Subject: Reception robot for halls, banks and colleges

Hello,

We build self-service kiosks, and our customers now ask for one that comes to the visitor. We need an indoor reception robot on wheels, with a head that faces people. It greets visitors, answers by voice and touchscreen, reads an identity card, prints a ticket, leads the way and returns to its dock by itself. We expect to sell 200 a year.

It works on hard floors among people who don't look where they walk. It must keep up at 1 m/s, climb 1:12 ramps, cross 8 mm door sills and never drive down a step. It should turn on the spot within a 650 mm circle, stand no taller than 1,550 mm and weigh no more than 55 kg, so that two people can load it into a van. Everything a visitor touches should lie between 600 and 1,300 mm above the floor. The head should turn at least 50 degrees to each side without the body moving.

Visitors will rest an arm on its shoulders: allow 100 N downward. The emergency stop has to work even when the software hangs.

It should run an eight-hour shift at an average of 50 W, on 24 V like our kiosks. One person must be able to change the battery with the robot standing on the floor.

Please use our stock 13.3 inch touchscreen (glass 296 x 167 mm, VESA 75 mount with M4 threads) and our ticket rolls, 80 mm wide and 50 mm in diameter.

We aim for a works cost of 6,000 euros each, with 150,000 euros for all tooling. Our largest moulding press takes parts up to 500 mm across. Two people with hand tools will assemble it, and they shouldn't have to measure anything.

Regards,
Head of product, kiosks

The designer's answer:

**What the hall asks of it**

Three loads set the base: driving, stopping, and people touching a tall, narrow machine. I budget 45 kg. The wheel loads of the finished layout add up to 240 N on the tyres and 245 N on the casters, or 49.4 kg, so I use 485 N throughout.

On a 1:12 ramp the slope takes 40 N, rolling about 10 N, and a start at 0.9 m/s² another 45 N: 95 N in all. An arm laid on the edge of the shoulder, up to 190 mm off centre, adds 100 N x 0.19 m = 19 N m of tilt.

**Standing firm in a small circle**

Two driven wheels and one caster would be the cheapest base. It turns about the middle of its axle, so even if it fills the whole 650 mm circle, its mass can lie no more than about 115 mm inside the nearest tipping edge. Four casters, with the driven wheels on the middle line, give at least 120 mm in a circle of 558 mm, whichever way they swivel, and the robot turns about its own axis. I take the four.

Six wheels on a rigid plate would leave the tyres hanging over every hollow, so the driven wheels are sprung. A tyre on top of an 8 mm sill must rise 8 mm while the casters stand on the floor; I give it 9 mm up and 9 mm down.

A swing arm is the usual spring mount. On an arm of 120 mm, pivoted at axle height, the motor's peak of 10 N m would change the tyre load by 83 N, out of 120 N. Instead, each axle block slides on two upright 12 mm shafts, which take the torque as a moment. The tyre stands 47 mm outside them, so long linear ball bearings carry the block. Two springs of 43 N and the drive's own 34 N or so put 120 N on each tyre.

**Driving and stopping**

Each wheel is a bought 6.5 inch hub motor: 5 N m at an 85 mm radius gives 59 N, or 118 N for the pair, against the 95 N needed. It has no gearbox to wear or whine. At a friction of 0.7 the tyres hold 168 N.

The controller and the drivers must hold starts and stops to 0.9 m/s², to keep the casters down on a ramp; the model still sets 1.2. From 1 m/s the robot then brakes in v²/2a = 556 mm, plus reaction. No touch sensor can cover that. The lidar looks out through a slot above the skirt, and a depth camera looks 30 degrees down from the roof of the card bay. Full speed is allowed only over floor that this camera has seen clear; elsewhere, and always backward, it is 0.2 m/s. Eight infrared sensors watch the floor 271 mm from the axis, outside tyres and casters. They lead every wheel by at least 36 mm. Braking from the low speed takes 22 mm, which leaves 0.07 s for reaction; that delay has yet to be worked out. The bumper's 5 mm of travel, against two 5 N springs, only senses a touch at creeping speed. From 0.2 m/s the robot runs on past it, so the force on a shin has to be worked out and the travel lengthened to suit.

The stop button has two contacts, one for each of two relays in series, and feeds the drivers' own stop inputs. Neither the controller nor the data bus takes part.

**A spine that needs no measuring**

A 6 mm steel chassis plate lies 25 mm above the floor, and a 6 mm aluminium deck 159 mm above it. Five standoffs and the four guide shafts join them. Battery, motors and motor drivers lie below the deck, which keeps the mass low.

From the deck rise two slotted aluminium posts, 20 x 40 x 970 mm, with their 40 mm depth fore and aft. A welded frame would need a fixture and a tapped tab for every device. The slots take nuts anywhere, and pins in jig-drilled holes set the heights, so the assemblers measure nothing. Brackets are laser-cut and bent steel, mostly 2 mm.

The visitor's side stacks up from the reach limits: ticket slot at 680 mm, card bay from about 775 to 840 mm, and the touchscreen's glass from 997 to 1,161 mm, leaning back 10 degrees on a VESA 75 bracket. The printer's door drops forward, and its hinges stand 84 mm apart so that the 80 mm roll passes between them.

**Skins for 200 a year**

The column's shells are about 900 mm tall and the skirt is 534 mm across, so neither fits the 500 mm press. Hand-laid fibreglass needs little tooling but much labour. Vacuum-formed 3 mm ABS needs only one-sided tools. It asks for draft and an open shape, so column and skirt are each split into a front and a rear half. Forming is not precise: shell screws sit in 6.5 mm holes, which give M4 screws 1.25 mm of float each way, and shadow gaps of 3 to 4 mm hide the rest.

Covers that show detail, such as head, shoulder and screen surround, are moulded in ABS with 2.5 mm as the basic wall and at least 0.6 degrees of draft. The widest moulded pieces, the liners, are 434 mm across and fit the press. The twelve blocks and bosses that hold the column's shells all differ in curve or hand. Twelve moulds for 200 pieces each would eat the tooling money, so they are sintered in nylon, as are the side trims and ducts.

**Turning the head around its own cables**

A servo that carried the head on its shaft would load its own small bearings and block the middle, where the leads must pass. So a fixed hollow post with a 12 mm bore carries the head on two 25 x 37 x 7 mm ball bearings. The servo rides in the head and walks a 24-tooth pinion round a fixed 48-tooth gear. The head's inertia is about 1.5 kg x (0.1 m)² = 0.015 kg m²; reaching 60 degrees a second in 0.2 s takes 0.08 N m. The drive gives 0.9 N m. The range is 60 degrees each way.

**Eight hours, and a battery that slides out**

The bought electronics draw about 35 W together, which leaves 15 W of the 50 W for driving, sound, printing and losses. A 24 V, 20 Ah lithium iron phosphate pack holds 480 Wh against the 400 Wh needed.

The pack is strapped to a drawer that opens backward. Four screws free the rear skirt, whose leads end in one plug with slack to reach it. Then the battery is unplugged, two upright screws are undone, and the drawer slides out. Six screws take off the rear shell and bare the computers.

Motor leads stay in the base. Column leads rise from the boards on the deck through openings in the foot plate, behind the lidar.

**Order of building**

Casters, battery cradle, motor drivers and guide shafts go on the chassis; then the wheel blocks, springs and floor sensors; then the deck with its posts. Boards, lidar, liners, bumper and front skirt follow. The column is filled from the front and back, and closed with the front shell, shoulder cover and head. The rear shell, battery and rear skirt come last, since service opens them first.

**Check against the brief**

- Turning circle: met by the model, 558 mm over the bumper. The skids called for below take 600 mm by themselves, and the bumper outside them has yet to be fitted within the 650 mm.
- Height: met, 1,400 of 1,550 mm.
- Mass: met on paper at about 49.4 kg, though over my own 45 kg budget. That leaves 5.6 kg for skids, larger casters, holding brakes and a wider base, which have yet to be weighed.
- Reach: met, 676 to 1,161 mm, and about 1,255 mm for an arm on the shoulder, within 600 to 1,300 mm.
- Head: met, 60 degrees each way against 50.
- 1 m/s: met by the motors, at 675 degrees a second on an 85 mm radius, only where the floor camera sees clear floor.
- 1:12 ramp: the climb is met, 95 N of the rated 118 N, with the motors' peak torque in reserve. I estimate that a caster row lifts at 2.1 m/s² running forward but at 1.9 backing. Starts and stops at the model's 1.2 m/s² would amount to 2.0 with the slope, so a backward stop downhill, or an uphill start just after backing, might lift it briefly. At 0.9 m/s² they amount to 1.7. To be tested.
- 8 mm sill: missed on polished floors. Two casters need about 132 N, more than the motors' rated 118 N but well within their peak. A dry floor gives 168 N, but a polished one about 120 N, where the robot relies on momentum. The casters must get 75 mm wheels, which need only 96 N but more height and swivel room. Their swivels must move outward by the trail they add, or the wheels would stand inside the 120 and 148 mm I count on. Caster height, swivel room and the wider base have to be worked out together, then tested.
- Steps: sensors placed for it; to be tested, with the speed limits left to software.
- Arm on the shoulder: 19 N m against the 29 N m that lifts a caster at its worst swivel, so it stands. The strength of cover and shells is to be tested.
- People who don't look where they walk: missed, since a push of about 50 N at shoulder height overturns the robot. The skids called for below must cure it.
- Emergency stop: wired to work without the controller; to be tested. On a 1:12 ramp it doesn't hold: the slope's 40 N exceeds the 10 N of rolling, and shorted motors only slow the creep. The wheels need holding brakes.
- Eight hours at 50 W, 24 V: met on paper by a new pack, with 80 Wh to spare; below 83% of its capacity it must be replaced.
- Battery change: met, standing on the floor; six screws and two plugs free the drawer, whose 5 kg pack suits one person.
- Touchscreen and ticket roll: met, with 296 x 167 mm glass on VESA 75 and M4, and room for the 80 x 50 mm roll.
- Greeting, voice, card and dock: cameras, microphones, speakers, reader, dock eye and charge contacts are in the model. The dock and the software aren't, and have to be designed.
- Assembly without measuring: served by pins and floating holes; to be tested on the first build.
- Cost and tooling: not costed; parts, labour and moulds have to be priced against 6,000 and 150,000 euros. Formed shells, sintered blocks and slotted posts serve them.

The weak spot is a push at shoulder height. With the casters swivelled inward, 245 N x 120 mm / 1,220 mm = 24 N from the side starts to lift them, and I estimate that about 65 N overturns the robot; from front or back, the tilt brings the weight some 22 mm nearer the casters' 148 mm before the tyres leave the floor, so 485 N x 126 mm / 1,220 mm = 50 N is enough. It bears an arm, not a person leaning. That is the price of a tall body on a small base, and too high a one among visitors. Fixed skids close above the floor, 300 mm from the axis and so within the 650 mm circle, must catch the tilt at twice the casters' 148 mm. Skirt, bumper and floor sensors move out with them; clearance over sills and ramp ends has to be worked out, and the push tested.

The model that follows still lacks the skids, the larger caster wheels, the holding brakes and the longer bumper travel. I hold back its release for all four.

design.py (build123d, millimetres) builds the pieces and their assembly, and ends with product, the parts list, where each made piece names the folder of its shop programs. Its other words: bodies: what moves as one, the first standing still; joins: how the copies of a body hold; joints: a tree, each at 0 in the pose drawn; stops: copies that meet at the end of a range; couples: gears, screws, belts and cables; followers: pushed along until they touch; rolls: how it runs on the floor; springs: their two ends; cables: drawn only; order: each copy with the way it comes from, and how far; show: about six seconds of the product at work; along: threaded on before the wire is fixed; carries: the load of its use; yearly: how many are made in a year; spec: the ratings, loads, sizes and flows of such a product; drives: what moves each axis. Part 1 of 4:

FILE: design.py
"""Indoor reception robot: a sprung differential base, a column with screen, reader and printer, and a panning head. It faces -y."""

import math
from functools import cache

from build123d import *


WALL = 3  # formed shells
SKIN, LEAN = 2.5, 0.6  # moulded covers: wall and least draft
COVE, TIGHT_COVE = 1.2, 0.7  # their inside corners, and those in which another piece's edge lies
GAP = 0.3  # between covers
SHELL_GAP, FOOT_GAP = 3, 4  # shadow gaps between the formed shells and what is fast to the frame
BOND = 0.15  # glue line
SHEET, STRIP, PLATE = 2, 3, 4
CLEAR = {2.5: 2.9, 3: 3.4, 4: 4.5, 5: 5.5, 6: 6.6}  # ISO 273 clearance holes
PITCH = {2.5: 0.45, 3: 0.5, 4: 0.7, 5: 0.8, 6: 1}
PILOT = {2.2: 1.7, 2.9: 2.3, 3.9: 3.1}  # for thread-forming screws
FLOAT_HOLE = 6.5  # under a flanged M4 head: a formed cover may lie 1.25 off each way
DOWEL_D, DOWEL_PRESS, DOWEL_SLIP = 3, 2.98, 3.02  # reamed
DOWEL_SLOT = 4  # length of the milled slot that takes the second dowel of a pair


def grid(a, b, x=0, y=0):
    """Four points, a and b to each side of (x, y)."""
    return [(x + i * a, y + j * b) for i in (1, -1) for j in (-1, 1)]


def pair(x, *rest):
    """A point on the robot's left and its twin on the right."""
    return [(x, *rest), (-x, *rest)]


def both(half):
    """A symmetric outline from the corners of its +x half, listed upward."""
    return half + [(-x, *rest) for x, *rest in half[::-1]]


def spread(centres, pattern):
    """A hole pattern repeated at each centre."""
    return [(x + u, y + v) for x, y in centres for u, v in pattern]


def sin(angle):
    return math.sin(math.radians(angle))


def cos(angle):
    return math.cos(math.radians(angle))


def tan(angle):
    return math.tan(math.radians(angle))


def around(radius, angles):
    """Points on a circle, at angles counted from straight ahead."""
    return [(radius * sin(a), -radius * cos(a)) for a in angles]


def swung(pattern, angles):
    """A hole pattern that is drawn straight ahead, repeated at each angle."""
    return [(x * cos(a) - y * sin(a), x * sin(a) + y * cos(a)) for a in angles for x, y in pattern]


# Chassis and deck
CHASSIS_R, CHASSIS_Z, CHASSIS_T = 255, 25, 6
EDGE_BREAK = 0.3  # on both faces of its rim and wheel openings, and under its threads; cut but not modelled
FLOOR_Z = CHASSIS_Z + CHASSIS_T
DECK_R, DECK_Z, DECK_T = 200, 190, 6
DECK_TOP = DECK_Z + DECK_T
STANDOFF_D, STANDOFF_L, END_THREAD = 16, DECK_Z - FLOOR_Z, 16
STANDOFFS = grid(145, 100) + [(0, -122)]  # the back stays free for the battery
GROMMET_D = 36
FRONT_WAY, REAR_WAY = (95, -72), (114, 102)  # beside the battery's way out
DECK_WAYS = pair(*REAR_WAY) + pair(*FRONT_WAY)

# Wheels and suspension
TRACK, WHEEL_R, WHEEL_W = 410, 85, 46
AXLE_D, AXLE_FLATS, AXLE_END = 16, 14, 64
TRAVEL = 9
GUIDE_X, GUIDE_Y, GUIDE_D = 158, 42, 12  # h6 linear shaft
SPIGOT, GUIDE_SEATS = (8.97, 3), (9, 9.3)  # the front post is located in reamed holes; the rear one floats until the axle block has set it
GUIDES = grid(GUIDE_X, GUIDE_Y)
BLOCK_W, BLOCK_L, BLOCK_LOW, BLOCK_HIGH, BLOCK_R = 30, 130, -6, 24, 8
AXLE_SLOT, CAP_SCREW_Y, CAP_T = AXLE_D + 0.1, 17, 8
BUSH_D, BUSH_L, BUSH_FLANGE, BUSH_HOLES, BUSH_THREAD = 21, 57, (27, 42, 6), [(0, -16), (0, 16)], 10  # LMH12LUU
BUSH_TOP, BUSH_SEATS, SEAT_D, SEAT_T = WHEEL_R + BLOCK_HIGH + BUSH_FLANGE[2], [(0, -GUIDE_Y), (0, GUIDE_Y)], 24, 2
STOP_RING, RING_T = (22, GUIDE_D - 0.8), 4
RING_Z = BUSH_TOP - BUSH_L - TRAVEL - RING_T
SPRING_Z = BUSH_TOP + SEAT_T
COLLAR_TUBE = (18, 2.5)
WHEEL_SPRING = {"wire": 2.2, "outer": 21.5, "active_coils": 14, "free_length": 89, "fitted_length": DECK_Z - SEAT_T - SPRING_Z}  # 43 N each: 240 N on the tyres, 245 N on the casters

# Casters
CASTER_X, CASTER_Y = 136, 164  # as far out as they can swivel behind the bumper
CASTERS = grid(CASTER_X, CASTER_Y)
CASTER_R, CASTER_H, CASTER_TRAIL, CASTER_PLATE_T = 25, 68, 16, 3
CASTER_HOLES = grid(19, 19)
CASTER_WELL = 88
BRIDGE_T, BRIDGE_W, BRIDGE_END = 5, 54, 163
BRIDGE_HOLES = grid(56, 18, y=-CASTER_Y) + grid(56, 18, y=CASTER_Y)

# Battery drawer and drivers
BATTERY, BATTERY_Y, BATTERY_GLAND, GLAND_L = (130, 195, 105), 32, (-36, 60), 8
PAD_T, PAD_FITTED = 5, 3.5  # foam, squeezed 30%
CRADLE_H, CRADLE_WEB_X, CRADLE_GUIDE_H, CRADLE_Y, CRADLE_L = 30, 40, 22, 28, 206  # the drawer runs level, over the base pan's rim
CRADLE_HOLES = grid(24, 80, y=CRADLE_Y)
TRAY_Z, TRAY_W, TRAY_END = FLOOR_Z + CRADLE_H, BATTERY[0] - 2, 246
NOSE_W, TAIL_W, HOOK_Y = 36, 68, -97
DRAWER_POSTS, DRAWER_GRIP = pair(24, 236), [(0, 208)]  # outside the deck and the liners, under an upright driver
BATTERY_Z = TRAY_Z + STRIP + PAD_FITTED
BATTERY_TOP = BATTERY_Z + BATTERY[2]
STRAP_W, STRAP_END, STRAP_HOLES = 40, 120, grid(12, 112)
BATTERY_PAD = (STRAP_W - 4, BATTERY[1] - 10, 4)
DRIVERS, DRIVER_EARS, DRIVER_H = pair(80, -97), pair(47, 0), 76

# Cliff sensors: one on each side of every caster. They look down and outward, at floor 271 from the robot's axis, outside the tyres and the casters' sweep
CLIFF_ANGLES = [side * angle for side in (1, -1) for angle in (24, 64, 116, 156)]
CLIFF_TILT, CLIFF_CASE, CLIFF_EARS, CLIFF_WINDOW = 40, (9.5, 11, 6), pair(7.5, 0), (7, 6)
CLIFF = Plane((0, -237, 41), x_dir=(1, 0, 0), z_dir=(0, sin(CLIFF_TILT), cos(CLIFF_TILT)))
CLIFF_BRACKET_W, CLIFF_FEET, CLIFF_NOTCH = 22, pair(4.5, -219), (16, 15)

# Bumper
BUMPER_Z, BUMPER_H, BUMPER_ANGLE, BUMPER_TRAVEL = 26, 26, 59, 5
CARRIER_R, CARRIER_WEB, RUBBER_R, RUBBER_T = CHASSIS_R + BUMPER_TRAVEL, 6, 269, 10
ROD_X, ROD_Y, ROD_Z, ROD_D, ROD_L = 190, -168, 44, 8, 50
ROD_SOCKET, ROD_THREAD, FLAG_D = 2, 12, 21
SLIDE_L, SLIDE_H = 28, 19
SLIDE_Y = ROD_Y + ROD_L
SLIDE_HOLES, SWITCH_HOLES, SWITCH_T, SWITCH_STROKE = pair(9, -21), pair(6.5, -9), 5.3, 1.5
BUMPER_SPRING = {"wire": 0.8, "outer": 10.6, "active_coils": 6, "free_length": 27, "fitted_length": ROD_L - ROD_SOCKET - SLIDE_L}  # 5 N each

# Skirt, laser window and foot
PAN_R, PAN_IN, PAN_ANGLE = 265, 240, 62
PAN_NOTCH_R, PAN_NOTCH_D = 243, 28  # for the cliff sensors' beams
SKIRT_R, SKIRT_Z, SKIRT_TOP = 267, 55, 268
SKIRT_ARC, SKIRT_ARC_Z = 1100, -80  # radius and centre height of its profile
BLOCK_ANGLES, BRACKET_ANGLES, SKIRT_SCREW_R, SKIRT_PILOT = (15, -15, 78, -78), (123, -123, 162, -162), 247, 18
BRACKET_SCREW_R, BRACKET_SCREW_Z, PAN_ANGLES = 229, 78, BLOCK_ANGLES[2:] + BRACKET_ANGLES
VEE = both([(22, 213, 40), (102, 253, 160), (181, 270, 0), (181, 300, 0)])
PORT_Z, PORT, PORT_HOLE, PORT_TILT, SONAR_D = 186, (46, 28), 22, 6, 16
PORT_ANGLES = (0, 39, -39, 180, 141, -141)
SONAR_RIM, SONAR_SLEEVE = 18.4, 14
SERVICE, SERVICE_Y = both([(58, 76, 10), (58, 158, 10)]), 266
CONTACT, CONTACT_Z, CONTACT_HOLES = (90, 11, 4), (92, 113), pair(34, 0)
SWITCH_WELL, SWITCH_SUNK = (30, 22), 8  # the rocker stays 3 under the panel's face
MAIN_SWITCH_AT, DOCK_EYE_AT, SOCKET_AT = [(x, SERVICE_Y - sunk, 137) for x, sunk in ((-33, SWITCH_SUNK), (0, 0), (33, 0))]
SKIRT_PLUG_AT, SKIRT_SOCKET, PLUG_BRACKET_FEET = (-95, 168, 152), (12, 32), [(-9, -14), (9, -14)]  # under the deck's rear rim
SOCKET_TAIL, SOCKET_MOUTH, PLUG_TAIL = 14, 10, 20  # from the plug bracket's face
LUG_T, LUG_BARREL = 0.8, (6.5, 11)
LINER_R, LINER_BAND_R, LINER_SEAM_Y = 217, 207, -20
FRONT_LEGS, REAR_LEGS = pair(100, -132) + pair(155, -70), around(172, (115, -115, 145, -145))
LIDAR_Y, LIDAR_Z, LIDAR_D = -108, 249, 76  # it scans at z = 280
LIDAR_HOLES, LIDAR_FEET = grid(19, 19), grid(52, 20)
FOOT_RING_Z, FOOT_RING_R, FOOT_RING_IN = 294, 216, 180
FOOT_Z, TRIM_RING_Z, TRIM_RING_T = 323, 318, 2
FOOT_PLATE_TOP, SHELL_Z = TRIM_RING_Z - WALL, TRIM_RING_Z + TRIM_RING_T + FOOT_GAP
RING_HOLES = around(194, range(30, 360, 60))
FOOT_WAYS, HAND_HOLE, HAND_HOLE_Y = pair(*REAR_WAY), (168, 166, 20), 67  # over the controller

# Boards: centre, size, screws and plugs
BOARD_T, SPACER_H = 1.6, 10
BOARD_Z = DECK_TOP + SPACER_H
POWER_Y, POWER_SIZE, POWER_HOLES = 132, (170, 100), grid(76, 44) + [(0, 0)]
POWER_PLUGS = {"battery": (-58, 42), "right driver": (48, 45), "left driver": (60, 45), "dock": (-78, 30), "cord": (-78, 0), "main switch": (-40, -12),
               "column": (-58, -18), "stop": (-14, -6), "right signals": (19, -10), "left signals": (19, -2), "controller": (80, -25), "head": (80, -4.5), "bond": (-61, 33)}
CONTROL_Y, CONTROL_SIZE, CONTROL_HOLES = 30, (100, 80), grid(45, 35)
CONTROL_PLUGS = {"sonar 1": (0, -34), "sonar 2": (17, -34), "sonar 3": (-17, -34), "bumper 1": (32, -34), "bumper 2": (-32, -34),
                 **{f"cliff {k}": at for k, at in enumerate([(x, y) for x in (44, -44) for y in (-21, -7, 7, 21)], 1)},
                 "host": (31, 1), "skirt": (-12, 34), "power": (22, 34)}

# Column: height, half width, front depth, back depth, fullness, then shares of facets, channel
SHOULDER_Z, SHOULDER_R, SHOULDER_SLOPE, DRAFT = 1220, 16, 15, 2
COLUMN = [(FOOT_Z, 211, 211, 211, 2, 0, 0, 1, 0),
          (430, 191, 191, 191, 2, 0, 0, 1, 0),
          (560, 184, 179, 179, 2, 0, 0.8, 1, 0),
          (680, 186, 173, 172, 2.1, 0, 1, 1, 0),
          (780, 190, 166, 166, 2.25, 0, 1, 1, 0),
          (840, 194, 160, 162, 2.35, 1, 0, 1, 0),
          (980, 201, 142, 150, 2.6, 1, 0, 1, 0),
          (1080, 200, 121, 138, 2.7, 1, 0, 0.6, 0.2),
          (SHOULDER_Z - SHOULDER_R, 193, 87, 121, 2.7, 0, 0, 0.3, 1)]
CREASE_X, CHANNEL_X, CHANNEL_DEPTH, FLANK = 63, 52, 4, 0.8
BAND_X, BAND_Z = 105, 1172
SCREEN_HALF = [(63, 944, 12), (168, 983, 12), (165, BAND_Z, 8)]
SCREEN_WINDOW = both(SCREEN_HALF)
FRONT_NOTCH = both([(BAND_X, BAND_Z - 40, 12), (BAND_X, BAND_Z + 80, 12)])
REAR_NOTCH = both([(BAND_X, BAND_Z, 12), (BAND_X, BAND_Z + 80, 12)])
BAY = both([(52, 776, 5.5), (58, 785, 4), (70, 785, 4), (78, 773, 5.5), (153, 778, 8), (149, 809, 10), (74, 845, 10)])
BAY_BACK, READER_Y, READER_Z, READER_EARS = -60, -110, 774, pair(63, 0)
DOOR_X, DOOR_LOW, DOOR_TOP, TICKET_SLOT = 47, 676, 765, 8
DOOR_WINDOW = both([(DOOR_X, DOOR_LOW, 3), (DOOR_X, DOOR_TOP, 3)])
HINGE_Y, HINGE_Z, HINGE_PRESS, HINGE_L = -151, 693, 2.95, 16
ROLL_D, ROLL_W, ROLL_WAY = 50, 80, 84  # the roll passes between the hinges and under the catch
DOOR_CATCH, DOOR_SWING, DOOR_GAP = (41, -151, 759.5), 125, 0.5
TRIM_Y, TRIM_Z = -10, 1015
TRIM = [(190, 38.5, 125.5), (203, 38, 125), (205, 33, 119), (207, 23, 107), (208, 8, 85)]  # x, half depth, half height
GRILLES, GRILLE, GRILLE_X, SOUND_HOLE = [(-26, 1096, -11), (-34, 1040, -3), (-34, 987, 3)], (40, 8), 204.5, 24  # y, z, lean
SOUND_Y, SOUND_Z, SOUND_PITCH = -28, 1041, 27  # behind the trim
SOUND_HOLES = [(SOUND_Y, SOUND_Z + k * SOUND_PITCH) for k in (-1, 0, 1)]

# Back of the column
FAN_Y, FAN_Z, FAN_HOLES = 122, 1010, grid(25, 25)
VENT_W = 7
VENTS = [(FAN_Z + 12 * k, 52 - 7 * k * k) for k in range(-2, 3)] + [(470 + 12 * k, 100) for k in range(5)]  # height, length
STOP_Z, STOP_HOLE = 1110, 22.5  # IEC 60947-5-1 panel hole, 22 mm
SCREW_WELL = 16
REAR_RIM, TONGUE_T, TONGUE_LAP = 0.9, 2, 8
PEG_D, PEG_HOLE, PEG_Z = 4.3, 4.5, (None, 900, 1130)  # the upper blocks are pegged into the shell under the trims; the low ones end at its lower edge
TONGUES = ((SHELL_Z, 470), (640, 906), (1124, 1180))

# Frame
POST_X, POST_Y, POST_W, POST_D, POST_L = 110, 30, 20, 40, 970  # 20 x 40 profile, slot 6
POST_FRONT, POST_BACK, POST_TOP = POST_Y - POST_D / 2, POST_Y + POST_D / 2, DECK_TOP + POST_L
POST_CORES = [(0, -10), (0, 10)]
POST_HOLES = grid(POST_X, 10, y=POST_Y)
GUSSET_FEET, GUSSET_HOLES = pair(34, -17), grid(10, 32, y=62)
CORNER_HOLE = 18
TAB_Z, TAB_H, TAB_BACK, TAB_FRONT_X, TAB_REAR_X = (400, 800, 1145), 30, 75, 176, 140
SHELF_Z, SHELF_SCREW_Z = 632, 606
PRINTER_Y, PRINTER_HOLES = -73, grid(40, 40)
PANEL_Z, PANEL_H, PANEL_SCREW_Z = 450, 510, (485, 715, 945)
PANEL_Y = POST_BACK + PLATE
PANEL_WAY = (0, 700)
NAVIGATOR_Z, NAVIGATOR_EARS = 590, grid(72, 40)
INTERFACE_Z, INTERFACE_HOLES = 800, grid(68, 46)
AMPLIFIER_AT, AMPLIFIER_EARS = (48, 920), pair(36, 0)
RADIO_AT, RADIO_EARS = (-48, 920), pair(36, 0)
TERMINAL_AT, TERMINAL_EARS = (-62, 700), pair(33, 0)
SADDLES, SADDLE_EAR = [(-97, 600), *pair(97, 790), (36, 467), (-2, 953)], [(0, -9)]  # each leaves a plug's length free before the sockets
MODULE_EARS = spread([AMPLIFIER_AT], AMPLIFIER_EARS) + spread([RADIO_AT], RADIO_EARS) + spread([TERMINAL_AT], TERMINAL_EARS) + spread(SADDLES, SADDLE_EAR)
SCREEN_TILT, SCREEN_T, GLASS = 10, 14, (296, 167)
SCREEN = Plane((0, -74, 1079), x_dir=(1, 0, 0), z_dir=(0, -cos(SCREEN_TILT), sin(SCREEN_TILT)))
LEDGE = Plane((0, -92, 990), x_dir=(1, 0, 0), z_dir=(0, -sin(42), cos(42)))
VESA = grid(37.5, 37.5)  # VESA 75, M4
SCREEN_ARM_Z, SCREEN_SCREW_Z = (1012, 1134), (996, 1150)
SPEAKER_X, SPEAKER_Y, SPEAKER_Z, SPEAKER_BAR_Z, SPEAKER_PITCH = 160, POST_FRONT - SHEET - 25, SOUND_Z, 1065, 22
SPEAKER_LEAN, DUCT_TURN = 1.3, 10.5  # as the shell
SPEAKER_SCREWS = [point for rise in (SPEAKER_BAR_Z - SPEAKER_Z + side * SPEAKER_PITCH / 2 for side in (-1, 1))
                  for point in pair(SPEAKER_X - rise * sin(SPEAKER_LEAN), SPEAKER_Z + rise * cos(SPEAKER_LEAN))]
GASKET, GASKET_R, GASKET_WEB, GASKET_T = (43, 100), 20, 8, 6  # foam, squeezed by a quarter
DUCT_X, DUCT_END, DUCT_MOUTH = 15, 34, Plane((29.6, SOUND_Y, 0), x_dir=(sin(DUCT_TURN), cos(DUCT_TURN), 0), z_dir=(cos(DUCT_TURN), -sin(DUCT_TURN), 0))  # from the middle of the speaker
TOP_Z = POST_TOP + PLATE
CAMERA_Y, CAMERA_Z, LENSES, LENS_HOLE, CAMERA_HOLE_X, CAMERA_FEET = -40, 1186, (-38, 12, 38), 11, 22.5, pair(46, -21)

# A second depth camera looks down from the card bay's roof: it sees table tops, feet, and the floor from 360 ahead of the bumper
FLOOR_TILT, FLOOR_CAMERA, FLOOR_ARM_Z, FLOOR_SCREW_Z = 30, (90, 25, 25), 829, 856
FLOOR_EYE = Plane((0, -138, 832), x_dir=(1, 0, 0), z_dir=(0, -cos(FLOOR_TILT), -sin(FLOOR_TILT)))

# Pins in the jig-drilled posts set the height of all that is clamped to them
DATUM_L, DATUM_DROP = 24, 12
SIDE_DATUMS = (FOOT_PLATE_TOP - PLATE - DOWEL_D / 2, *TAB_Z)
FRONT_DATUMS = [z - DATUM_DROP for z in (SHELF_SCREW_Z, FLOOR_SCREW_Z, SCREEN_SCREW_Z[0], SPEAKER_BAR_Z)]
PANEL_DATUM = PANEL_SCREW_Z[1] - DATUM_DROP

# Shoulder cover and neck
NECK_Y, COLLAR_R, COLLAR_TOP = 20, 52, 1302
COVER = Plane((0, NECK_Y, 1232.5), x_dir=(1, 0, 0), z_dir=(0, -sin(SHOULDER_SLOPE), cos(SHOULDER_SLOPE)))
COVER_OVAL = (175, 84)
SHUT_OFF = 5  # lean of the steps in its rim, where the mould's halves meet
DISH = [(1, 139, 74), (-2, 136, 72), (-3, 112, 69), (-8, 76, 63)]  # depth, half width, half length
NECK_BLEND = [(-9, 17, 9), (-4.5, 6, 6), (1, 2.8, 2.8), (9, 1.5, 1.5)]  # height, and how far it stands out from the collar sideways and lengthways
BLEND_CORE, WELL_T = [(-12, 15, 7.5), (-6.5, 4.3, 4.3), (-4, 3, 3)], 2
COLLAR_HOLES = around(38, (60, 180, 300))
NECK_D, NECK_BORE, NECK_PILOT = 40, 12, 18
NECK_HOLES, GEAR_HOLES = around(14.5, range(45, 360, 90)), around(9.25, (0, 120, 240))
BEARING_D, BEARING_OD, BEARING_W = 25, 37, 7  # 6805
INNER_LAND, OUTER_LAND = 28.5, 33.5
HEAD_Z, BEARING_SPAN = 1312, 42
HUB_D, HUB_FLANGE_D, HUB_FLANGE_T, HUB_LIP, REGISTER = 46, 68, 6, 3, 3
HUB_HOLES, HUB_DOWELS = around(28.5, range(45, 360, 90)), around(28.5, (0, 180))
GEAR_REGISTER, GEAR_RECESS = BEARING_D + 0.05, REGISTER + 0.5
PAN_RANGE, PAN_STOP, CREST_H = 60, [(SKIN / 2 - COLLAR_R, 0)], HEAD_Z - 1 - COLLAR_TOP
MODULE, GEAR_TEETH, PINION_TEETH, GEAR_W, GEAR_RISE, BACKLASH = 1, 48, 24, 8, 8, 0.1
PINION_X, PINION_BORE, HORN_HOLES = MODULE * (GEAR_TEETH + PINION_TEETH) / 2, 6, pair(6.5, 0)
HORN_Z, HORN_T, SERVO_H = HEAD_Z + GEAR_RISE + GEAR_W, 5, 34
SERVO_TOP = HORN_Z + HORN_T + SERVO_H
SERVO_OFFSET, SERVO_FIT = 12, 2.6
SERVO_X = PINION_X + SERVO_OFFSET
SERVO_HOLES, SERVO_FEET, SERVO_DOWELS = grid(16, 9, x=SERVO_OFFSET), grid(16, 37, x=SERVO_X), [(SERVO_X, -37), (SERVO_X, 37)]

# Head
HEIGHT, HEAD_A, HEAD_B = 1400, 132, 110
CHIN_Z, CHIN_TILT, CHIN_DEPTH = 1305, 16, 24
BROW_Z, BROW_TILT, VISOR_Z = 1364, 3, 1335
CHIN = Plane((0, 0, CHIN_Z), x_dir=(1, 0, 0), z_dir=(0, -sin(CHIN_TILT), cos(CHIN_TILT)))
BROW = Plane((0, 0, BROW_Z), x_dir=(1, 0, 0), z_dir=(0, -sin(BROW_TILT), cos(BROW_TILT)))
VISOR_T, BOWL_T, VISOR_LAP = 2, 4.3, 6
VISOR_END = [(-64, 1298), (-47, 1340), (-30, 1367)]  # y and z along its raked end
GATE_POCKET, GATE_LIP = (12, 0.6), 0.8  # length and depth of the relief under the visor's gate, and the skin that hides it
HEAD_TOP = HEAD_Z + PLATE
BOWL_WAIST = HEAD_TOP + WALL / 2
UNDER_HOLES, BOWL_HOLES = pair(92, -40) + pair(76, 28), pair(113, 20) + pair(90, -62)
CAP_SCREWS = pair(25, 106, 1359)
EYE_Y, EYE_RISE, EYE_TILT, EYE_HOLE_X, EYE_FEET = -72, 18, 20, 11, pair(11, -49)  # it looks up at a standing visitor's face
EYE = Plane((0, EYE_Y, EYE_RISE), x_dir=(1, 0, 0), z_dir=(0, -cos(EYE_TILT), sin(EYE_TILT)))
MIC_Z, MIC_H, MIC_HOLES, MIC_PORTS = 1384, 6, around(18, (60, 180, 300)), around(31, range(0, 360, 60))
MIC_SEAL, MIC_SEAL_FITTED = (9, 3, 3), 2  # foam, squeezed by a third

UP, DOWN, AHEAD, BACK, LEFT, RIGHT = (0, 0, 1), (0, 0, -1), (0, -1, 0), (0, 1, 0), (1, 0, 0), (-1, 0, 0)
CUT, COMMON = Mode.SUBTRACT, Mode.INTERSECT


# ---------------------------------------------------------------- features

def block(x0, x1, y0, y1, z0, z1, mode=Mode.ADD):
    """A box between two corners."""
    with Locations(((x0 + x1) / 2, (y0 + y1) / 2, (z0 + z1) / 2)):
        return Box(abs(x1 - x0), abs(y1 - y0), abs(z1 - z0), mode=mode)


def bosses(d, points, start, end, plane=Plane.XY, mode=Mode.ADD):
    """Round bosses at points of a plane, between two heights above it."""
    with BuildSketch(plane.offset(start)) as circles:
        with Locations(*points):
            Circle(d / 2)
    return extrude(circles.sketch, end - start, mode=mode)


def cones(d, points, start, end, plane=Plane.XY, mode=Mode.ADD):
    """Drafted bosses or cored holes, d across at start and wider toward end."""
    length, way = abs(end - start), plane.z_dir * (end - start)
    return add([Solid.make_cone(d / 2, d / 2 + length * tan(LEAN), length, Plane(plane.from_local_coords((x, y, start)), z_dir=way)) for x, y in points], mode=mode)


def holes(d, points, start, end, plane=Plane.XY):
    bosses(d, points, start, end, plane, CUT)


def pad(width, length, radius, start, end, points=((0, 0),), plane=Plane.XY, mode=Mode.ADD):
    """Rounded rectangular pads or pockets at points of a plane."""
    with BuildSketch(plane.offset(start)) as shape:
        with Locations(*points):
            RectangleRounded(width, length, radius)
    return extrude(shape.sketch, end - start, mode=mode)


def dowel_seats(points, t):
    """A hole for the first of two dowels that lie along y, and a slot toward it for the second."""
    holes(DOWEL_SLIP, points[:1], 0, t)
    with BuildSketch() as slot:
        with Locations(points[1]):
            SlotOverall(DOWEL_SLOT, DOWEL_SLIP, rotation=90)
    extrude(slot.sketch, t, mode=CUT)


def edges_on(shape, plane, height=0):
    """The edges that lie at a height above a plane."""
    return shape.edges().filter_by(lambda edge: all(abs(plane.to_local_coords(edge @ t).Z - height) < 0.01 for t in (0, 0.4, 1)))


def outline(corners, inset=0):
    """A sketch through corners (x, y) or (x, y, radius), drawn in by inset."""
    with BuildSketch() as shape:
        Polygon(*[corner[:2] for corner in corners], align=None)
        for x, y, *radius in corners:
            if any(radius):
                fillet(shape.vertices().sort_by_distance((x, y, 0))[0], *radius)
        if inset:
            offset(amount=-inset, kind=Kind.INTERSECTION)
    return shape.sketch


def oval(a, b):
    with BuildSketch() as shape:
        Ellipse(a, b)
    return shape.sketch


def prism(sketch, start, end, plane=Plane.XY, mode=Mode.ADD, draft=0):
    """A sketch laid on a plane and extruded between two heights, narrowing by its draft. Plane.XZ looks ahead, Plane.YZ to the left."""
    way = plane.z_dir * math.copysign(1, end - start)
    faces = [face if face.normal_at().dot(way) > 0 else -face for face in (plane.offset(start) * sketch).faces()]
    return extrude(faces, abs(end - start), dir=way, taper=draft, mode=mode)


def turned(profile, mode=Mode.ADD):
    """A profile of (radius, z) corners revolved about z."""
    return revolve(Plane.XZ * outline(profile), Axis.Z, mode=mode)


def folded(line, t, width, plane=Plane.XZ):
    """A strip of sheet along its middle line, bent to an inside radius of one thickness."""
    points = [Vector(p) for p in line]
    ways = [(b - a).normalized() for a, b in zip(points, points[1:])]
    sides = {1: [], -1: []}
    for point, u, v in zip(points, ways[:1] + ways, ways + ways[-1:]):
        across, turn = Vector(0, 0, 1).cross(u + v) * (t / 2 / (1 + u.dot(v))), u.cross(v).Z
        for side, corners in sides.items():
            corner = point + across * side
            corners.append((corner.X, corner.Y, 0 if abs(turn) < 0.01 else t if turn * side > 0 else 2 * t))
    prism(outline(sides[-1] + sides[1][::-1]), -width / 2, width / 2, plane)


def hexagon(flats, start, end, mode=Mode.ADD):
    with BuildSketch(Plane.XY.offset(start)) as shape:
        RegularPolygon(flats / 2, 6, major_radius=False)
    extrude(shape.sketch, end - start, mode=mode)


def spur_teeth(teeth):
    """The sketch of a 20 degree involute gear with a tooth on +x."""
    pitch = MODULE * teeth / 2
    base, root, tip = pitch * cos(20), pitch - 1.25 * MODULE, pitch + MODULE
    unwound = lambda r: math.degrees(math.tan(math.acos(base / r)) - math.acos(base / r))
    half = lambda r: 90 / teeth - math.degrees(BACKLASH / 2 / pitch) + unwound(pitch) - unwound(max(r, base))
    polar = lambda r, angle: (r * cos(angle), r * sin(angle))
    start = max(base, root)
    with BuildSketch() as shape:
        with BuildLine():
            for k in range(teeth):
                middle = 360 * k / teeth
                for side in (1, -1):
                    ThreePointArc(*[polar(r, middle + side * half(r)) for r in (start, pitch, tip)])
                    if start > root:
                        Line(*[polar(r, middle + side * half(r)) for r in (root, start)])
                CenterArc((0, 0), tip, middle - half(tip), 2 * half(tip))
                CenterArc((0, 0), root, middle + half(root), 360 / teeth - 2 * half(root))
        make_face()
    return shape.sketch


CENTRE = [(0, 0)]


# ---------------------------------------------------------------- the skin

def between_rows(rows, z):
    """The row at z, on smooth curves through the given rows."""
    k = max(i for i in range(len(rows) - 1) if i == 0 or rows[i][0] <= z)
    steps = [b[0] - a[0] for a, b in zip(rows, rows[1:])]
    h, t, row = steps[k], (z - rows[k][0]) / steps[k], []
    for values in list(zip(*rows))[1:]:
        rates = [(b - a) / s for a, b, s in zip(values, values[1:], steps)]
        slopes = [(p * v + q * u) / (u + v) if p * q > 0 else 0 for p, q, u, v in zip(rates, rates[1:], steps, steps[1:])]
        slopes = [1.5 * rates[0] - slopes[0] / 2, *slopes, 1.5 * rates[-1] - slopes[-1] / 2]
        row.append((1 - t) ** 2 * ((1 + 2 * t) * values[k] + t * h * slopes[k]) + t * t * ((3 - 2 * t) * values[k + 1] + (t - 1) * h * slopes[k + 1]))
    return row


def skin_point(side, strip, t, z):
    """A point of the column's front (side -1) or back, t of the way across one of its upright strips."""
    half, front, back, n, facets, channel, swell, slope = between_rows(COLUMN, z)
    depth = front if side < 0 else back
    oval = lambda x: depth * (1 - abs(x / half) ** n) ** (1 / n)
    flank = FLANK * half
    if strip == "flank":
        start = math.degrees(math.atan2(FLANK, oval(flank) / depth)) if side < 0 else -90
        angle = start + (90 - start) * t
        r = (abs(sin(angle)) ** n + abs(cos(angle)) ** n) ** (-1 / n)
        x, y = half * r * sin(angle), depth * r * cos(angle)
    else:
        x0, x1 = {"floor": (-CHANNEL_X, CHANNEL_X), "bevel": (CHANNEL_X, CREASE_X), "facet": (CREASE_X, flank)}[strip]
        x, crest = x0 + (x1 - x0) * t, oval(CREASE_X)
        y = oval(x) + (crest + (oval(flank) - crest) * t * (strip == "facet") - oval(x)) * facets
        if strip != "facet":
            y += (crest - CHANNEL_DEPTH * (1 - t * (strip == "bevel")) - y) * channel
        y = oval(flank) + (y - oval(flank)) * swell
    return Vector(x * (1 - y * tan(DRAFT) / half), side * y, z - y * slope * tan(SHOULDER_SLOPE if side < 0 else DRAFT))


def column_section(side, z, inset, roll=0):
    """Half a section of the column, inset under its skin; roll is the angle reached round the shoulder's edge."""
    up = Vector(0, side * between_rows(COLUMN, z)[-1] * tan(SHOULDER_SLOPE if side < 0 else DRAFT), 1).normalized()

    def station(strip, t):
        point = skin_point(side, strip, t, z)
        along = (skin_point(side, strip, t + 0.001, z) - skin_point(side, strip, t - 0.001, z)).normalized()
        out = along.cross(up) * -side
        climb = point - skin_point(side, strip, t, z - 0.01)
        lean = -climb.dot(out) / climb.dot(up)
        rise = (SHOULDER_R - inset) * sin(roll)
        step = inset * math.hypot(1, lean) + (SHOULDER_R - inset) * (1 - cos(roll)) + rise * lean
        return point + up * rise, out * step, along

    counts = {"floor": 5, "bevel": 2, "facet": 5, "flank": 10} if side < 0 else {"flank": 31}
    strips = [[station(strip, i / (count - 1)) for i in range(count)] for strip, count in counts.items()]
    lines = [[point - step for point, step, _ in strip] for strip in strips]
    for k in range(1, len(strips)):
        (point, before, u), (_, after, v) = strips[k - 1][-1], strips[k][0]
        lines[k - 1][-1] = lines[k][0] = point - (before + after) / (1 + u.dot(v))
    flip = lambda p: Vector(-p.X, p.Y, p.Z)
    lines[0][0] = flip(lines[0][-1])
    lines.append([lines[-1][-1], lines[-1][-1] + strips[-1][-1][2] * (32 + inset)])
    lines = [[flip(p) for p in line[::-1]] for line in lines[:0:-1]] + lines
    return Wire([*(Edge.make_spline(line, parameters=list(range(len(line)))) for line in lines), Edge.make_line(lines[-1][-1], lines[0][0])])


@cache
def column(side, inset=0):
    """The front or back half of the column as one solid, reaching past the seam."""
    top = SHOULDER_Z - SHOULDER_R
    levels = [FOOT_Z + (top - 42 - FOOT_Z) * i / 30 for i in range(31)] + [top - 23, top - 11, top - 4, top]
    return Solid.make_loft([column_section(side, z, inset) for z in levels] + [column_section(side, top, inset, roll) for roll in range(15, 91, 15)])


def skirt_radius(z, inset=0):
    rise = lambda radius, height: math.sqrt(radius ** 2 - (height - SKIRT_ARC_Z) ** 2)
    return SKIRT_R - rise(SKIRT_ARC, SKIRT_Z) + rise(SKIRT_ARC - inset, z)


@cache
def skirt(inset=0, low=SKIRT_Z, high=SKIRT_TOP):
    """The skirt as one solid, inset under its skin."""
    with BuildPart() as part:
        with BuildSketch(Plane.XZ):
            with BuildLine():
                side = ThreePointArc(*[(skirt_radius(z, inset), z) for z in (low, (low + high) / 2, high)])
                Polyline(side @ 1, (0, high), (0, low), side @ 0)
            make_face()
        revolve(axis=Axis.Z)
    return part.part


def back_plane(z):
    """The plane that touches the middle of the column's back at z."""
    point = skin_point(1, "flank", 0.5, z)
    return Plane(point, x_dir=RIGHT, z_dir=(skin_point(1, "flank", 0.5, z + 1) - skin_point(1, "flank", 0.5, z - 1)).cross(Vector(LEFT)))


STOP = back_plane(STOP_Z)
SONAR = Plane((0, -skirt_radius(PORT_Z), PORT_Z), x_dir=LEFT, z_dir=(0, -cos(PORT_TILT), sin(PORT_TILT)))
PORTS = [Plane(Rot(0, 0, angle) * SONAR.location) for angle in PORT_ANGLES]
SKIRT_SEAT = Plane((0, -skirt_radius(BRACKET_SCREW_Z), BRACKET_SCREW_Z), x_dir=LEFT,
                   z_dir=(0, -2, skirt_radius(BRACKET_SCREW_Z - 1) - skirt_radius(BRACKET_SCREW_Z + 1)))
SKIRT_SEATS = [Plane(Rot(0, 0, angle) * SKIRT_SEAT.location) for angle in BRACKET_ANGLES]


def side_view(plane, up, out):
    """The (y, z) of a point that lies up along a tilted plane and out from it."""
    return tuple(plane.from_local_coords((0, up, out)))[1:]


# ---------------------------------------------------------------- base

def guide_seats(t):
    for d, y in zip(GUIDE_SEATS, (-GUIDE_Y, GUIDE_Y)):
        holes(d, pair(GUIDE_X, y), 0, t)


@cache
def make_chassis_plate():
    """Each wheel, with its axle, comes out downward through its opening; the casters swivel, and the cliff sensors look, through notches of the rim."""
    width, depth = CLIFF_NOTCH
    with BuildPart() as part:
        bosses(2 * CHASSIS_R, CENTRE, 0, CHASSIS_T)
        with BuildSketch():
            for x, y in CASTERS:
                SlotCenterPoint((1.5 * x, 1.5 * y), (x, y), CASTER_WELL)
            with Locations(*[Rot(0, 0, angle) * Pos(0, -CHASSIS_R) for angle in CLIFF_ANGLES]):
                RectangleRounded(width, 2 * depth, 4)
        extrude(amount=CHASSIS_T, mode=CUT)
        pad(WHEEL_W + 8, 2 * WHEEL_R + 4, 12, 0, CHASSIS_T, pair(TRACK / 2, 0), mode=CUT)
        pad(AXLE_END + 6, 2 * CAP_SCREW_Y + 14, 6, 0, CHASSIS_T, pair((TRACK - AXLE_END) / 2, 0), mode=CUT)
        guide_seats(CHASSIS_T)
        holes(CLEAR[6], STANDOFFS, 0, CHASSIS_T)
        holes(CLEAR[4], around(SKIRT_SCREW_R, BLOCK_ANGLES + BRACKET_ANGLES) + around(BRACKET_SCREW_R, BRACKET_ANGLES), 0, CHASSIS_T)
        holes(CLEAR[4], spread(pair(ROD_X, SLIDE_Y), SLIDE_HOLES), 0, CHASSIS_T)
        holes(5, BRIDGE_HOLES, 0, CHASSIS_T)
        holes(4, CRADLE_HOLES + DRAWER_POSTS + spread(DRIVERS, DRIVER_EARS), 0, CHASSIS_T)
        holes(3, swung(CLIFF_FEET, CLIFF_ANGLES), 0, CHASSIS_T)
    return part.part


@cache
def make_caster_bridge():
    """Drawn as the front one. Each wing carries a caster."""
    leg, top, middle = CASTER_X - (CASTER_WELL + BRIDGE_T) / 2, CASTER_H - FLOOR_Z, BRIDGE_T / 2
    with BuildPart() as part:
        folded(both([(BRIDGE_END, top + middle), (leg, top + middle), (leg, middle)]), BRIDGE_T, BRIDGE_W, Plane.XZ.offset(CASTER_Y))
        holes(CLEAR[5], BRIDGE_HOLES[:4], 0, BRIDGE_T)
        holes(4, spread(pair(CASTER_X, -CASTER_Y), CASTER_HOLES), top, top + BRIDGE_T)
    return part.part


@cache
def make_cliff_bracket():
    """A foot and a ramp, through which the sensor looks; drawn straight ahead of the robot's axis."""
    tip, z = side_view(CLIFF, -7, -SHEET / 2), FLOOR_Z + SHEET / 2
    knee = (tip[0] + (tip[1] - z) / tan(CLIFF_TILT), z)
    with BuildPart() as part:
        folded([(CLIFF_FEET[0][1] + 4, z), knee, tip], SHEET, CLIFF_BRACKET_W, Plane.YZ)
        fillet(part.edges().filter_by(Axis.Z).group_by(Axis.Y)[-1], 5)
        holes(CLEAR[3], CLIFF_FEET, FLOOR_Z, FLOOR_Z + SHEET)
        holes(2.5, CLIFF_EARS, -SHEET, 0, CLIFF)
        pad(*CLIFF_WINDOW, 1, -SHEET, 0, plane=CLIFF, mode=CUT)
    return part.part


def tapped_bar(d, length, thread, depth, spigot=None):
    """A round bar with a tapped hole in each end; spigot is the (diameter, length) to which both ends are turned down."""
    end, step = spigot or (d, 0)
    with BuildPart() as part:
        bosses(end, CENTRE, 0, length)
        chamfer(part.edges().filter_by(GeomType.CIRCLE), 0.5)
        if spigot:
            turned([(0, step), (d / 2 - 0.3, step), (d / 2, step + 0.3), (d / 2, length - step - 0.3), (d / 2 - 0.3, length - step), (0, length - step)])
        holes(thread, CENTRE, 0, depth)
        holes(thread, CENTRE, length - depth, length)
        core = thread - PITCH[thread]
        holes(core, CENTRE, 0, depth + 3)
        holes(core, CENTRE, length - depth - 3, length)
    return part.part


@cache
def make_standoff():
    return tapped_bar(STANDOFF_D, STANDOFF_L, 6, END_THREAD)


@cache
def make_guide_post():
    return tapped_bar(GUIDE_D, STANDOFF_L + 2 * SPIGOT[1], 6, END_THREAD, SPIGOT)


@cache
def make_axle_block():
    """Its origin is on the axle, whose flats are clamped between the slot's floor and the cap."""
    screws = [(0, -CAP_SCREW_Y), (0, CAP_SCREW_Y)]
    with BuildPart() as part:
        pad(BLOCK_W, BLOCK_L, BLOCK_R, BLOCK_LOW, BLOCK_HIGH)
        holes(BUSH_D, BUSH_SEATS, BLOCK_LOW, BLOCK_HIGH)
        chamfer(part.faces().sort_by(Axis.Z)[-1].edges(), 0.5)
        block(-BLOCK_W, BLOCK_W, -AXLE_SLOT / 2, AXLE_SLOT / 2, BLOCK_LOW, AXLE_FLATS / 2, CUT)
        holes(6, screws, BLOCK_LOW, BLOCK_LOW + END_THREAD)
        holes(5, screws, BLOCK_LOW, BLOCK_LOW + END_THREAD + 3)
        holes(4, spread(BUSH_SEATS, BUSH_HOLES), BLOCK_HIGH - BUSH_THREAD, BLOCK_HIGH)
        holes(3.3, spread(BUSH_SEATS, BUSH_HOLES), BLOCK_HIGH - BUSH_THREAD - 3, BLOCK_HIGH)
    return part.part


@cache
def make_axle_cap():
    """Bears on the axle's flat, 1 clear of the block; its screws take 4 N m."""
    with BuildPart() as part:
        pad(BLOCK_W, 2 * CAP_SCREW_Y + 24, 5, 0, CAP_T)
        holes(CLEAR[6], [(0, -CAP_SCREW_Y), (0, CAP_SCREW_Y)], 0, CAP_T)
    return part.part


@cache
def make_spring_seat():
    """Covers the ball bush's seal, and takes the spring and the upper stop."""
    with BuildPart() as part:
        pad(SEAT_D, BUSH_FLANGE[1] + 2, 8, 0, SEAT_T)
        holes(GUIDE_D + 0.8, CENTRE, 0, SEAT_T)
        holes(CLEAR[4], BUSH_HOLES, 0, SEAT_T)
    return part.part


@cache
def ring(outside, inside, height):
    with BuildPart() as part:
        bosses(outside, CENTRE, 0, height)
        holes(inside, CENTRE, 0, height)
    return part.part


def make_stop_collar():
    d, wall = COLLAR_TUBE
    return ring(d, d - 2 * wall, RING_Z - FLOOR_Z)


def make_stop_ring():
    """Stretched over the guide post, it keeps the collar down."""
    return ring(*STOP_RING, RING_T)


@cache
def make_spring_guide():
    """Seats the spring under the deck; its lower end is the wheel's upper stop."""
    end = SPRING_Z + TRAVEL - DECK_Z
    with BuildPart() as part:
        cones(15.4, CENTRE, end, 0)
        chamfer(part.edges().sort_by(Axis.Z)[0], 0.3)
        bosses(SEAT_D, CENTRE, -SEAT_T, 0)
        cones(GUIDE_D + 0.2, CENTRE, end, 0, mode=CUT)
    return part.part


def coil(spring):
    return ring(spring["outer"], spring["outer"] - 2 * spring["wire"], spring["fitted_length"])


def make_wheel_spring():
    return coil(WHEEL_SPRING)


def make_bumper_spring():
    return coil(BUMPER_SPRING)


@cache
def make_battery_cradle():
    """A trough whose ledges carry the tray and whose walls guide the pack; the tray's tongue runs into the lip at its front."""
    side, floor, ledge = BATTERY[0] / 2 + 1.5 + SHEET / 2, SHEET / 2, CRADLE_H - SHEET / 2
    with BuildPart() as part:
        folded(both([(side, CRADLE_H + CRADLE_GUIDE_H), (side, ledge), (CRADLE_WEB_X, ledge), (CRADLE_WEB_X, floor)]), SHEET, CRADLE_L, Plane.XZ.offset(-CRADLE_Y))
        folded([(CRADLE_Y, floor), (HOOK_Y, floor), (HOOK_Y, CRADLE_H + 12)], SHEET, NOSE_W + 16, Plane.YZ)
        pad(NOSE_W + 2, STRIP + 2, 0.5, -HOOK_Y - SHEET, SHEET - HOOK_Y, [(0, CRADLE_H + STRIP / 2)], Plane.XZ, CUT)
        holes(CLEAR[4], CRADLE_HOLES, 0, SHEET)
    return part.part


@cache
def make_battery_tray():
    """The drawer that the pack is strapped to on the bench. Its tapered nose finds the cradle, and its tail is the handle."""
    tongue, side, tail, end = NOSE_W / 2, TRAY_W / 2, TAIL_W / 2, BATTERY[1] / 2
    nose = [(tongue - 8, HOOK_Y - 13, 3), (tongue, HOOK_Y - 2), (tongue, HOOK_Y + 3), (side, BATTERY_Y - end + 15, 10)]
    with BuildPart() as part:
        prism(outline(both([*nose, (side, BATTERY_Y + end, 10), (tail, BATTERY_Y + end + 25, 10), (tail, TRAY_END, 8)])), 0, STRIP)
        pad(TAIL_W - 20, 26, 10, 0, STRIP, DRAWER_GRIP, mode=CUT)
        holes(4, spread([(0, BATTERY_Y)], STRAP_HOLES), 0, STRIP)
        holes(CLEAR[5], DRAWER_POSTS, 0, STRIP)
    return part.part


@cache
def make_battery_strap():
    leg, top = BATTERY[1] / 2 + 0.5 + SHEET / 2, BATTERY[2] + 2 * PAD_FITTED + SHEET / 2
    with BuildPart() as part:
        folded(both([(STRAP_END, SHEET / 2), (leg, SHEET / 2), (leg, top)]), SHEET, STRAP_W, Plane.YZ)
        holes(CLEAR[4], STRAP_HOLES, 0, SHEET)
    return part.part


@cache
def make_battery_pad():
    with BuildPart() as part:
        pad(*BATTERY_PAD, 0, PAD_T)
    return part.part


@cache
def make_deck():
    with BuildPart() as part:
        bosses(2 * DECK_R, CENTRE, 0, DECK_T)
        holes(GROMMET_D, DECK_WAYS, 0, DECK_T)
        guide_seats(DECK_T)
        holes(CLEAR[6], STANDOFFS, 0, DECK_T)
        holes(CLEAR[5], POST_HOLES, 0, DECK_T)
        holes(5, [p for u, v in GUSSET_FEET for p in pair(POST_X - POST_W / 2 + v, POST_Y + u)], 0, DECK_T)
        holes(4, FRONT_LEGS + REAR_LEGS + spread([(0, LIDAR_Y)], LIDAR_FEET) + spread([SKIRT_PLUG_AT[:2]], PLUG_BRACKET_FEET), 0, DECK_T)
        holes(3, spread([(0, POWER_Y)], POWER_HOLES) + spread([(0, CONTROL_Y)], CONTROL_HOLES), 0, DECK_T)
    return part.part


@cache
def make_plug_bracket():
    """Hangs under the deck and holds the rear skirt's socket; its origin is the middle of the socket's window, on the rear face."""
    top = DECK_Z - SKIRT_PLUG_AT[2]
    width, height = SKIRT_SOCKET
    with BuildPart() as part:
        folded([(PLUG_BRACKET_FEET[0][1] - 7, top - SHEET / 2), (-SHEET / 2, top - SHEET / 2), (-SHEET / 2, -height / 2 - 8)], SHEET, width + 20, Plane.YZ)
        holes(CLEAR[4], PLUG_BRACKET_FEET, top - SHEET, top)
        pad(width + GAP, height + GAP, 0.3, 0, SHEET, plane=Plane.XZ, mode=CUT)
    return part.part


def bare_board(size, screws):
    with BuildPart() as part:
        pad(*size, 3, 0, BOARD_T)
        holes(3.2, screws, 0, BOARD_T)
    return part.part


@cache
def make_power_board():
    return bare_board(POWER_SIZE, POWER_HOLES)


@cache
def make_controller_board():
    return bare_board(CONTROL_SIZE, CONTROL_HOLES)


@cache
def make_lidar_bracket():
    top = LIDAR_Z - DECK_TOP
    with BuildPart() as part:
        folded(both([(60, SHEET / 2), (38, SHEET / 2), (38, top - SHEET / 2)]), SHEET, 60)
        holes(CLEAR[4], LIDAR_FEET, 0, SHEET)
        holes(CLEAR[3], LIDAR_HOLES, top - SHEET, top)
    return part.part

# ---------------------------------------------------------------- bumper

def bumper_arc(corners, angle=BUMPER_ANGLE, mode=Mode.ADD):
    revolve(Plane.XZ.rotated((0, 0, -90 - angle)) * outline(corners), Axis.Z, 2 * angle, mode=mode)


@cache
def make_bumper_carrier():
    low, high, rods = BUMPER_Z, BUMPER_Z + BUMPER_H, pair(ROD_X, ROD_Z)
    with BuildPart() as part:
        for x, _ in rods:
            block(x - 9, x + 9, ROD_Y - 30, ROD_Y + ROD_SOCKET, FLOOR_Z + 4, high)
        bosses(2 * RUBBER_R - 2, CENTRE, low, high, mode=COMMON)
        bumper_arc([(CARRIER_R, low), (RUBBER_R, low), (RUBBER_R, high), (CARRIER_R, high)])
        # a hollow behind the rubber lets it give
        bumper_arc([(CARRIER_R + CARRIER_WEB, low + 5), (RUBBER_R + 1, low + 5), (RUBBER_R + 1, high - 5), (CARRIER_R + CARRIER_WEB, high - 5)], 40, CUT)
        holes(ROD_D + 0.2, rods, -ROD_Y - ROD_SOCKET, -ROD_Y, Plane.XZ)
        holes(CLEAR[4], rods, -ROD_Y, RUBBER_R, Plane.XZ)
        holes(8.5, rods, 7 - ROD_Y, RUBBER_R, Plane.XZ)
    return part.part


@cache
def make_bumper_strip():
    low, high = BUMPER_Z, BUMPER_Z + BUMPER_H
    with BuildPart() as part:
        bumper_arc([(RUBBER_R, low), (RUBBER_R + RUBBER_T, low), (RUBBER_R + RUBBER_T, high), (RUBBER_R, high)])
    return part.part


@cache
def make_bumper_rod():
    return tapped_bar(ROD_D, ROD_L, 4, ROD_THREAD)


@cache
def make_bumper_guide():
    """Its origin is under the rear end of the bore."""
    with BuildPart() as part:
        pad(28, SLIDE_L, 3, 0, SLIDE_H, [(0, -SLIDE_L / 2)])
        holes(ROD_D + 0.4, [(0, ROD_Z - FLOOR_Z)], 0, SLIDE_L, Plane.XZ)
        chamfer(part.faces().sort_by(Axis.Y)[0].inner_wires()[0].edges(), 0.3)
        holes(PILOT[3.9], SLIDE_HOLES, 0, SLIDE_H)
        holes(PILOT[2.2], SWITCH_HOLES, SLIDE_H - 9, SLIDE_H)
    return part.part


def make_bumper_flag():
    """Ends the bumper's way out and holds the switch closed there; a push lets the switch open."""
    return ring(FLAG_D, CLEAR[4], SHEET)


# ---------------------------------------------------------------- skirt and foot

@cache
def dished(radius, depth, lean, inset=0, past=0):
    """A solid shallow cone with its flat face at z = 0 and its rim at z = -depth; the edge between them is rounded."""
    r = lambda z: radius - (depth + z) * tan(lean) - inset / cos(lean)
    with BuildPart() as part:
        turned([(0, -depth - past), (r(-depth - past), -depth - past), (r(-inset), -inset, 2 * WALL - inset), (0, -inset)])
    return part.part


PAN = (PAN_R, SKIRT_Z - 1 - CHASSIS_Z + WALL, 4)
FOOT_RING = (FOOT_RING_R, TRIM_RING_Z - FOOT_RING_Z, 6)


def pan_opening():
    """The pan is open in the middle, in front where the bumper moves, round the rear casters and under the cliff sensors."""
    with BuildSketch() as shape:
        Circle(PAN_IN)
        Polygon((0, 0), *around(PAN_R + 45, (-PAN_ANGLE, -PAN_ANGLE / 3, PAN_ANGLE / 3, PAN_ANGLE)), align=None)
        fillet(shape.vertices().filter_by(lambda v: v.Y < -1), 5)
        with Locations(*pair(CASTER_X, CASTER_Y)):
            Circle(CASTER_WELL / 2)
        with Locations(*around(PAN_NOTCH_R, CLIFF_ANGLES)):
            Circle(PAN_NOTCH_D / 2)
    return shape.sketch


@cache
def make_base_pan():
    """Drawn bottom up."""
    with BuildPart() as part:
        add(dished(*PAN))
        add(dished(*PAN, WALL, 1), mode=CUT)
        prism(pan_opening(), -PAN[1], 0, mode=CUT)
        holes(CLEAR[4], around(SKIRT_SCREW_R, PAN_ANGLES), -WALL, 0)
    return part.part


@cache
def make_front_skirt():
    with BuildPart() as part:
        add(skirt())
        add(skirt(WALL), mode=CUT)
        split(bisect_by=Plane.XZ.offset(GAP))
        prism(outline(VEE), 0, SKIRT_R, Plane.XZ, CUT)
        for port in PORTS[:3]:
            holes(PORT_HOLE, CENTRE, -10, 10, port)
    return part.part


@cache
def make_rear_skirt():
    with BuildPart() as part:
        add(skirt())
        add(skirt(WALL), mode=CUT)
        split(bisect_by=Plane.XZ.offset(-GAP), keep=Keep.BOTTOM)
        prism(outline(SERVICE), -SKIRT_R, 0, Plane.XZ, CUT)
        for port in PORTS[3:]:
            holes(PORT_HOLE, CENTRE, -10, 10, port)
        for seat in SKIRT_SEATS:
            holes(FLOAT_HOLE, CENTRE, -10, 10, seat)
    return part.part


@cache
def make_skirt_bracket():
    """Stays on the chassis, and takes a screw of the rear skirt from outside; drawn straight ahead of the robot's axis."""
    depth, z = -WALL - 0.2 - STRIP / 2, FLOOR_Z + STRIP / 2
    with BuildPart() as part:
        folded([(8 - BRACKET_SCREW_R, z), (-CHASSIS_R, z), side_view(SKIRT_SEAT, -13, depth), side_view(SKIRT_SEAT, 8, depth)], STRIP, 16, Plane.YZ)
        holes(4, [(0, -BRACKET_SCREW_R), (0, -SKIRT_SCREW_R)], FLOOR_Z, FLOOR_Z + STRIP)
        holes(4, CENTRE, depth - STRIP, 0, SKIRT_SEAT)
    return part.part


@cache
def make_seam_strip():
    """Half of it is bonded into the front skirt, and the rear skirt laps over the other half."""
    with BuildPart() as part:
        add(skirt(WALL + BOND, high=SKIRT_TOP - 8))
        add(skirt(WALL + BOND + TONGUE_T), mode=CUT)
        block(-TONGUE_LAP, TONGUE_LAP, -SKIRT_R, 0, 0, SKIRT_TOP, COMMON)
    return part.part


@cache
def make_skirt_block():
    """A pad, a web, and a boss that is screwed from under the chassis; drawn straight ahead of the robot's axis.
    The four are bonded into the front skirt while screwed to a chassis plate, which is their jig."""
    y, top = -SKIRT_SCREW_R, FLOOR_Z + SKIRT_PILOT + 3
    wall = lambda z, inset: (-skirt_radius(z, inset), z)
    with BuildPart() as part:
        for half in (12, -12):
            prism(outline([wall(57, 0), wall(57, 6.5), wall(88, 6.5), wall(88, 0)]), 0, half, Plane.YZ, draft=1)
        prism(outline([(y - 6, FLOOR_Z), (y, FLOOR_Z), (y + 3, top), wall(86, 5), wall(58, 5), (y - 6, SKIRT_Z)]), -WALL / 2, WALL / 2, Plane.YZ)
        bosses(8, [(0, y)], FLOOR_Z, top)
        add(skirt(WALL + BOND, low=CHASSIS_Z), mode=COMMON)
        cones(PILOT[3.9] - 0.2, [(0, y)], FLOOR_Z + SKIRT_PILOT, FLOOR_Z, mode=CUT)
    return part.part


@cache
def make_port_bezel():
    """Its origin is where the port's axis leaves the skirt."""
    with BuildPart() as part:
        with BuildSketch(Plane.XY.offset(-10)):
            SlotOverall(*PORT)
        extrude(amount=20)
        add(SONAR.to_local_coords(skirt(-1.5)), mode=COMMON)
        add(SONAR.to_local_coords(skirt(-BOND)), mode=CUT)
        add(cones(PORT_HOLE - 0.8, CENTRE, -SONAR_SLEEVE, 10, mode=Mode.PRIVATE) & SONAR.to_local_coords(skirt(-1)))
        fillet(part.edges(Select.NEW), TIGHT_COVE)
        cones(SONAR_D + 0.3, CENTRE, 0, -SONAR_SLEEVE - 1, mode=CUT)
        holes(SONAR_RIM + 0.4, CENTRE, 0, 3)
    return part.part


@cache
def service_box(inset):
    with BuildPart() as part:
        prism(outline(SERVICE, GAP + inset), inset - 232, inset - SERVICE_Y, Plane.XZ, draft=1)
        fillet(part.faces().sort_by(Axis.Y)[-1].edges(), COVE + SKIN - inset)
        (x, y, z), (width, height) = MAIN_SWITCH_AT, SWITCH_WELL
        well = outline(both([(width / 2 + inset, side * (height / 2 + inset), 3 + inset) for side in (-1, 1)]))
        prism(Pos(x, z) * well, -SERVICE_Y, inset - y, Plane.XZ, CUT, 1)
        fillet(part.faces().sort_by(Axis.Y)[-1].inner_wires()[0].edges(), COVE)
        fillet(edges_on(part, Plane.XZ, inset - y), COVE)
    return part.part


@cache
def make_service_panel():
    """Carries the dock contacts, the dock eye, the charging socket and, in a well, the main switch. Each lead is screwed straight onto its contact through a window."""
    with BuildPart() as part:
        prism(outline(SERVICE, -9), -SKIRT_R, -200, Plane.XZ)
        add(skirt(WALL + BOND), mode=COMMON)
        add(service_box(0))
        fillet(part.edges(Select.NEW), TIGHT_COVE)
        add(skirt(WALL + SKIN), mode=CUT)
        add(service_box(SKIN), mode=CUT)
        face = Plane.XZ.offset(-SERVICE_Y)
        holes(CLEAR[3], spread([(0, z) for z in CONTACT_Z], CONTACT_HOLES), 0, SKIN, face)
        pad(18, 9, 4, 0, SKIN, [(2, z) for z in CONTACT_Z], face, CUT)
        holes(SONAR_D + 0.3, [DOCK_EYE_AT[::2]], 0, SKIN, face)
        holes(8.3, [SOCKET_AT[::2]], 0, SKIN, face)
        x, y, z = MAIN_SWITCH_AT
        block(x - 9.6, x + 9.6, y - SKIN, y, z - 6.5, z + 6.5, CUT)
    return part.part


@cache
def make_charge_contact():
    length, width, t = CONTACT
    with BuildPart() as part:
        with BuildSketch():
            SlotOverall(length, width)
        extrude(amount=t)
        holes(3, CONTACT_HOLES + CENTRE, 0, t)
    return part.part


LINER_Z, LINER_TOP = SKIRT_TOP + GAP, FOOT_PLATE_TOP - PLATE - GAP
SCOOP = Plane((0, -152, LINER_Z), z_dir=(0, -1, 1))


def liner_legs(part, points):
    cones(14, points, DECK_TOP, LINER_Z + 1)
    fillet(part.edges(Select.NEW), COVE)
    cones(9.4, points, DECK_TOP + WALL, LINER_Z + SKIN, mode=CUT)
    fillet(edges_on(part, Plane.XY, DECK_TOP + WALL), TIGHT_COVE)
    holes(CLEAR[4], points, DECK_TOP, LINER_Z)


def liner_lip(middle, span):
    """Backs the skirt's upper edge over span degrees."""
    r, z = skirt_radius(SKIRT_TOP, WALL + GAP), LINER_Z
    section = [(r - 3, z + 1), (r - 3, z), (r - 2, z, TIGHT_COVE), (r - 1.8, z - 5), (r - 0.2, z - 5), (r, z, TIGHT_COVE), (r + 1, z), (r + 1, z + 1)]
    revolve(Plane.XZ.rotated((0, 0, middle - 90 - span / 2)) * outline(section), Axis.Z, span)
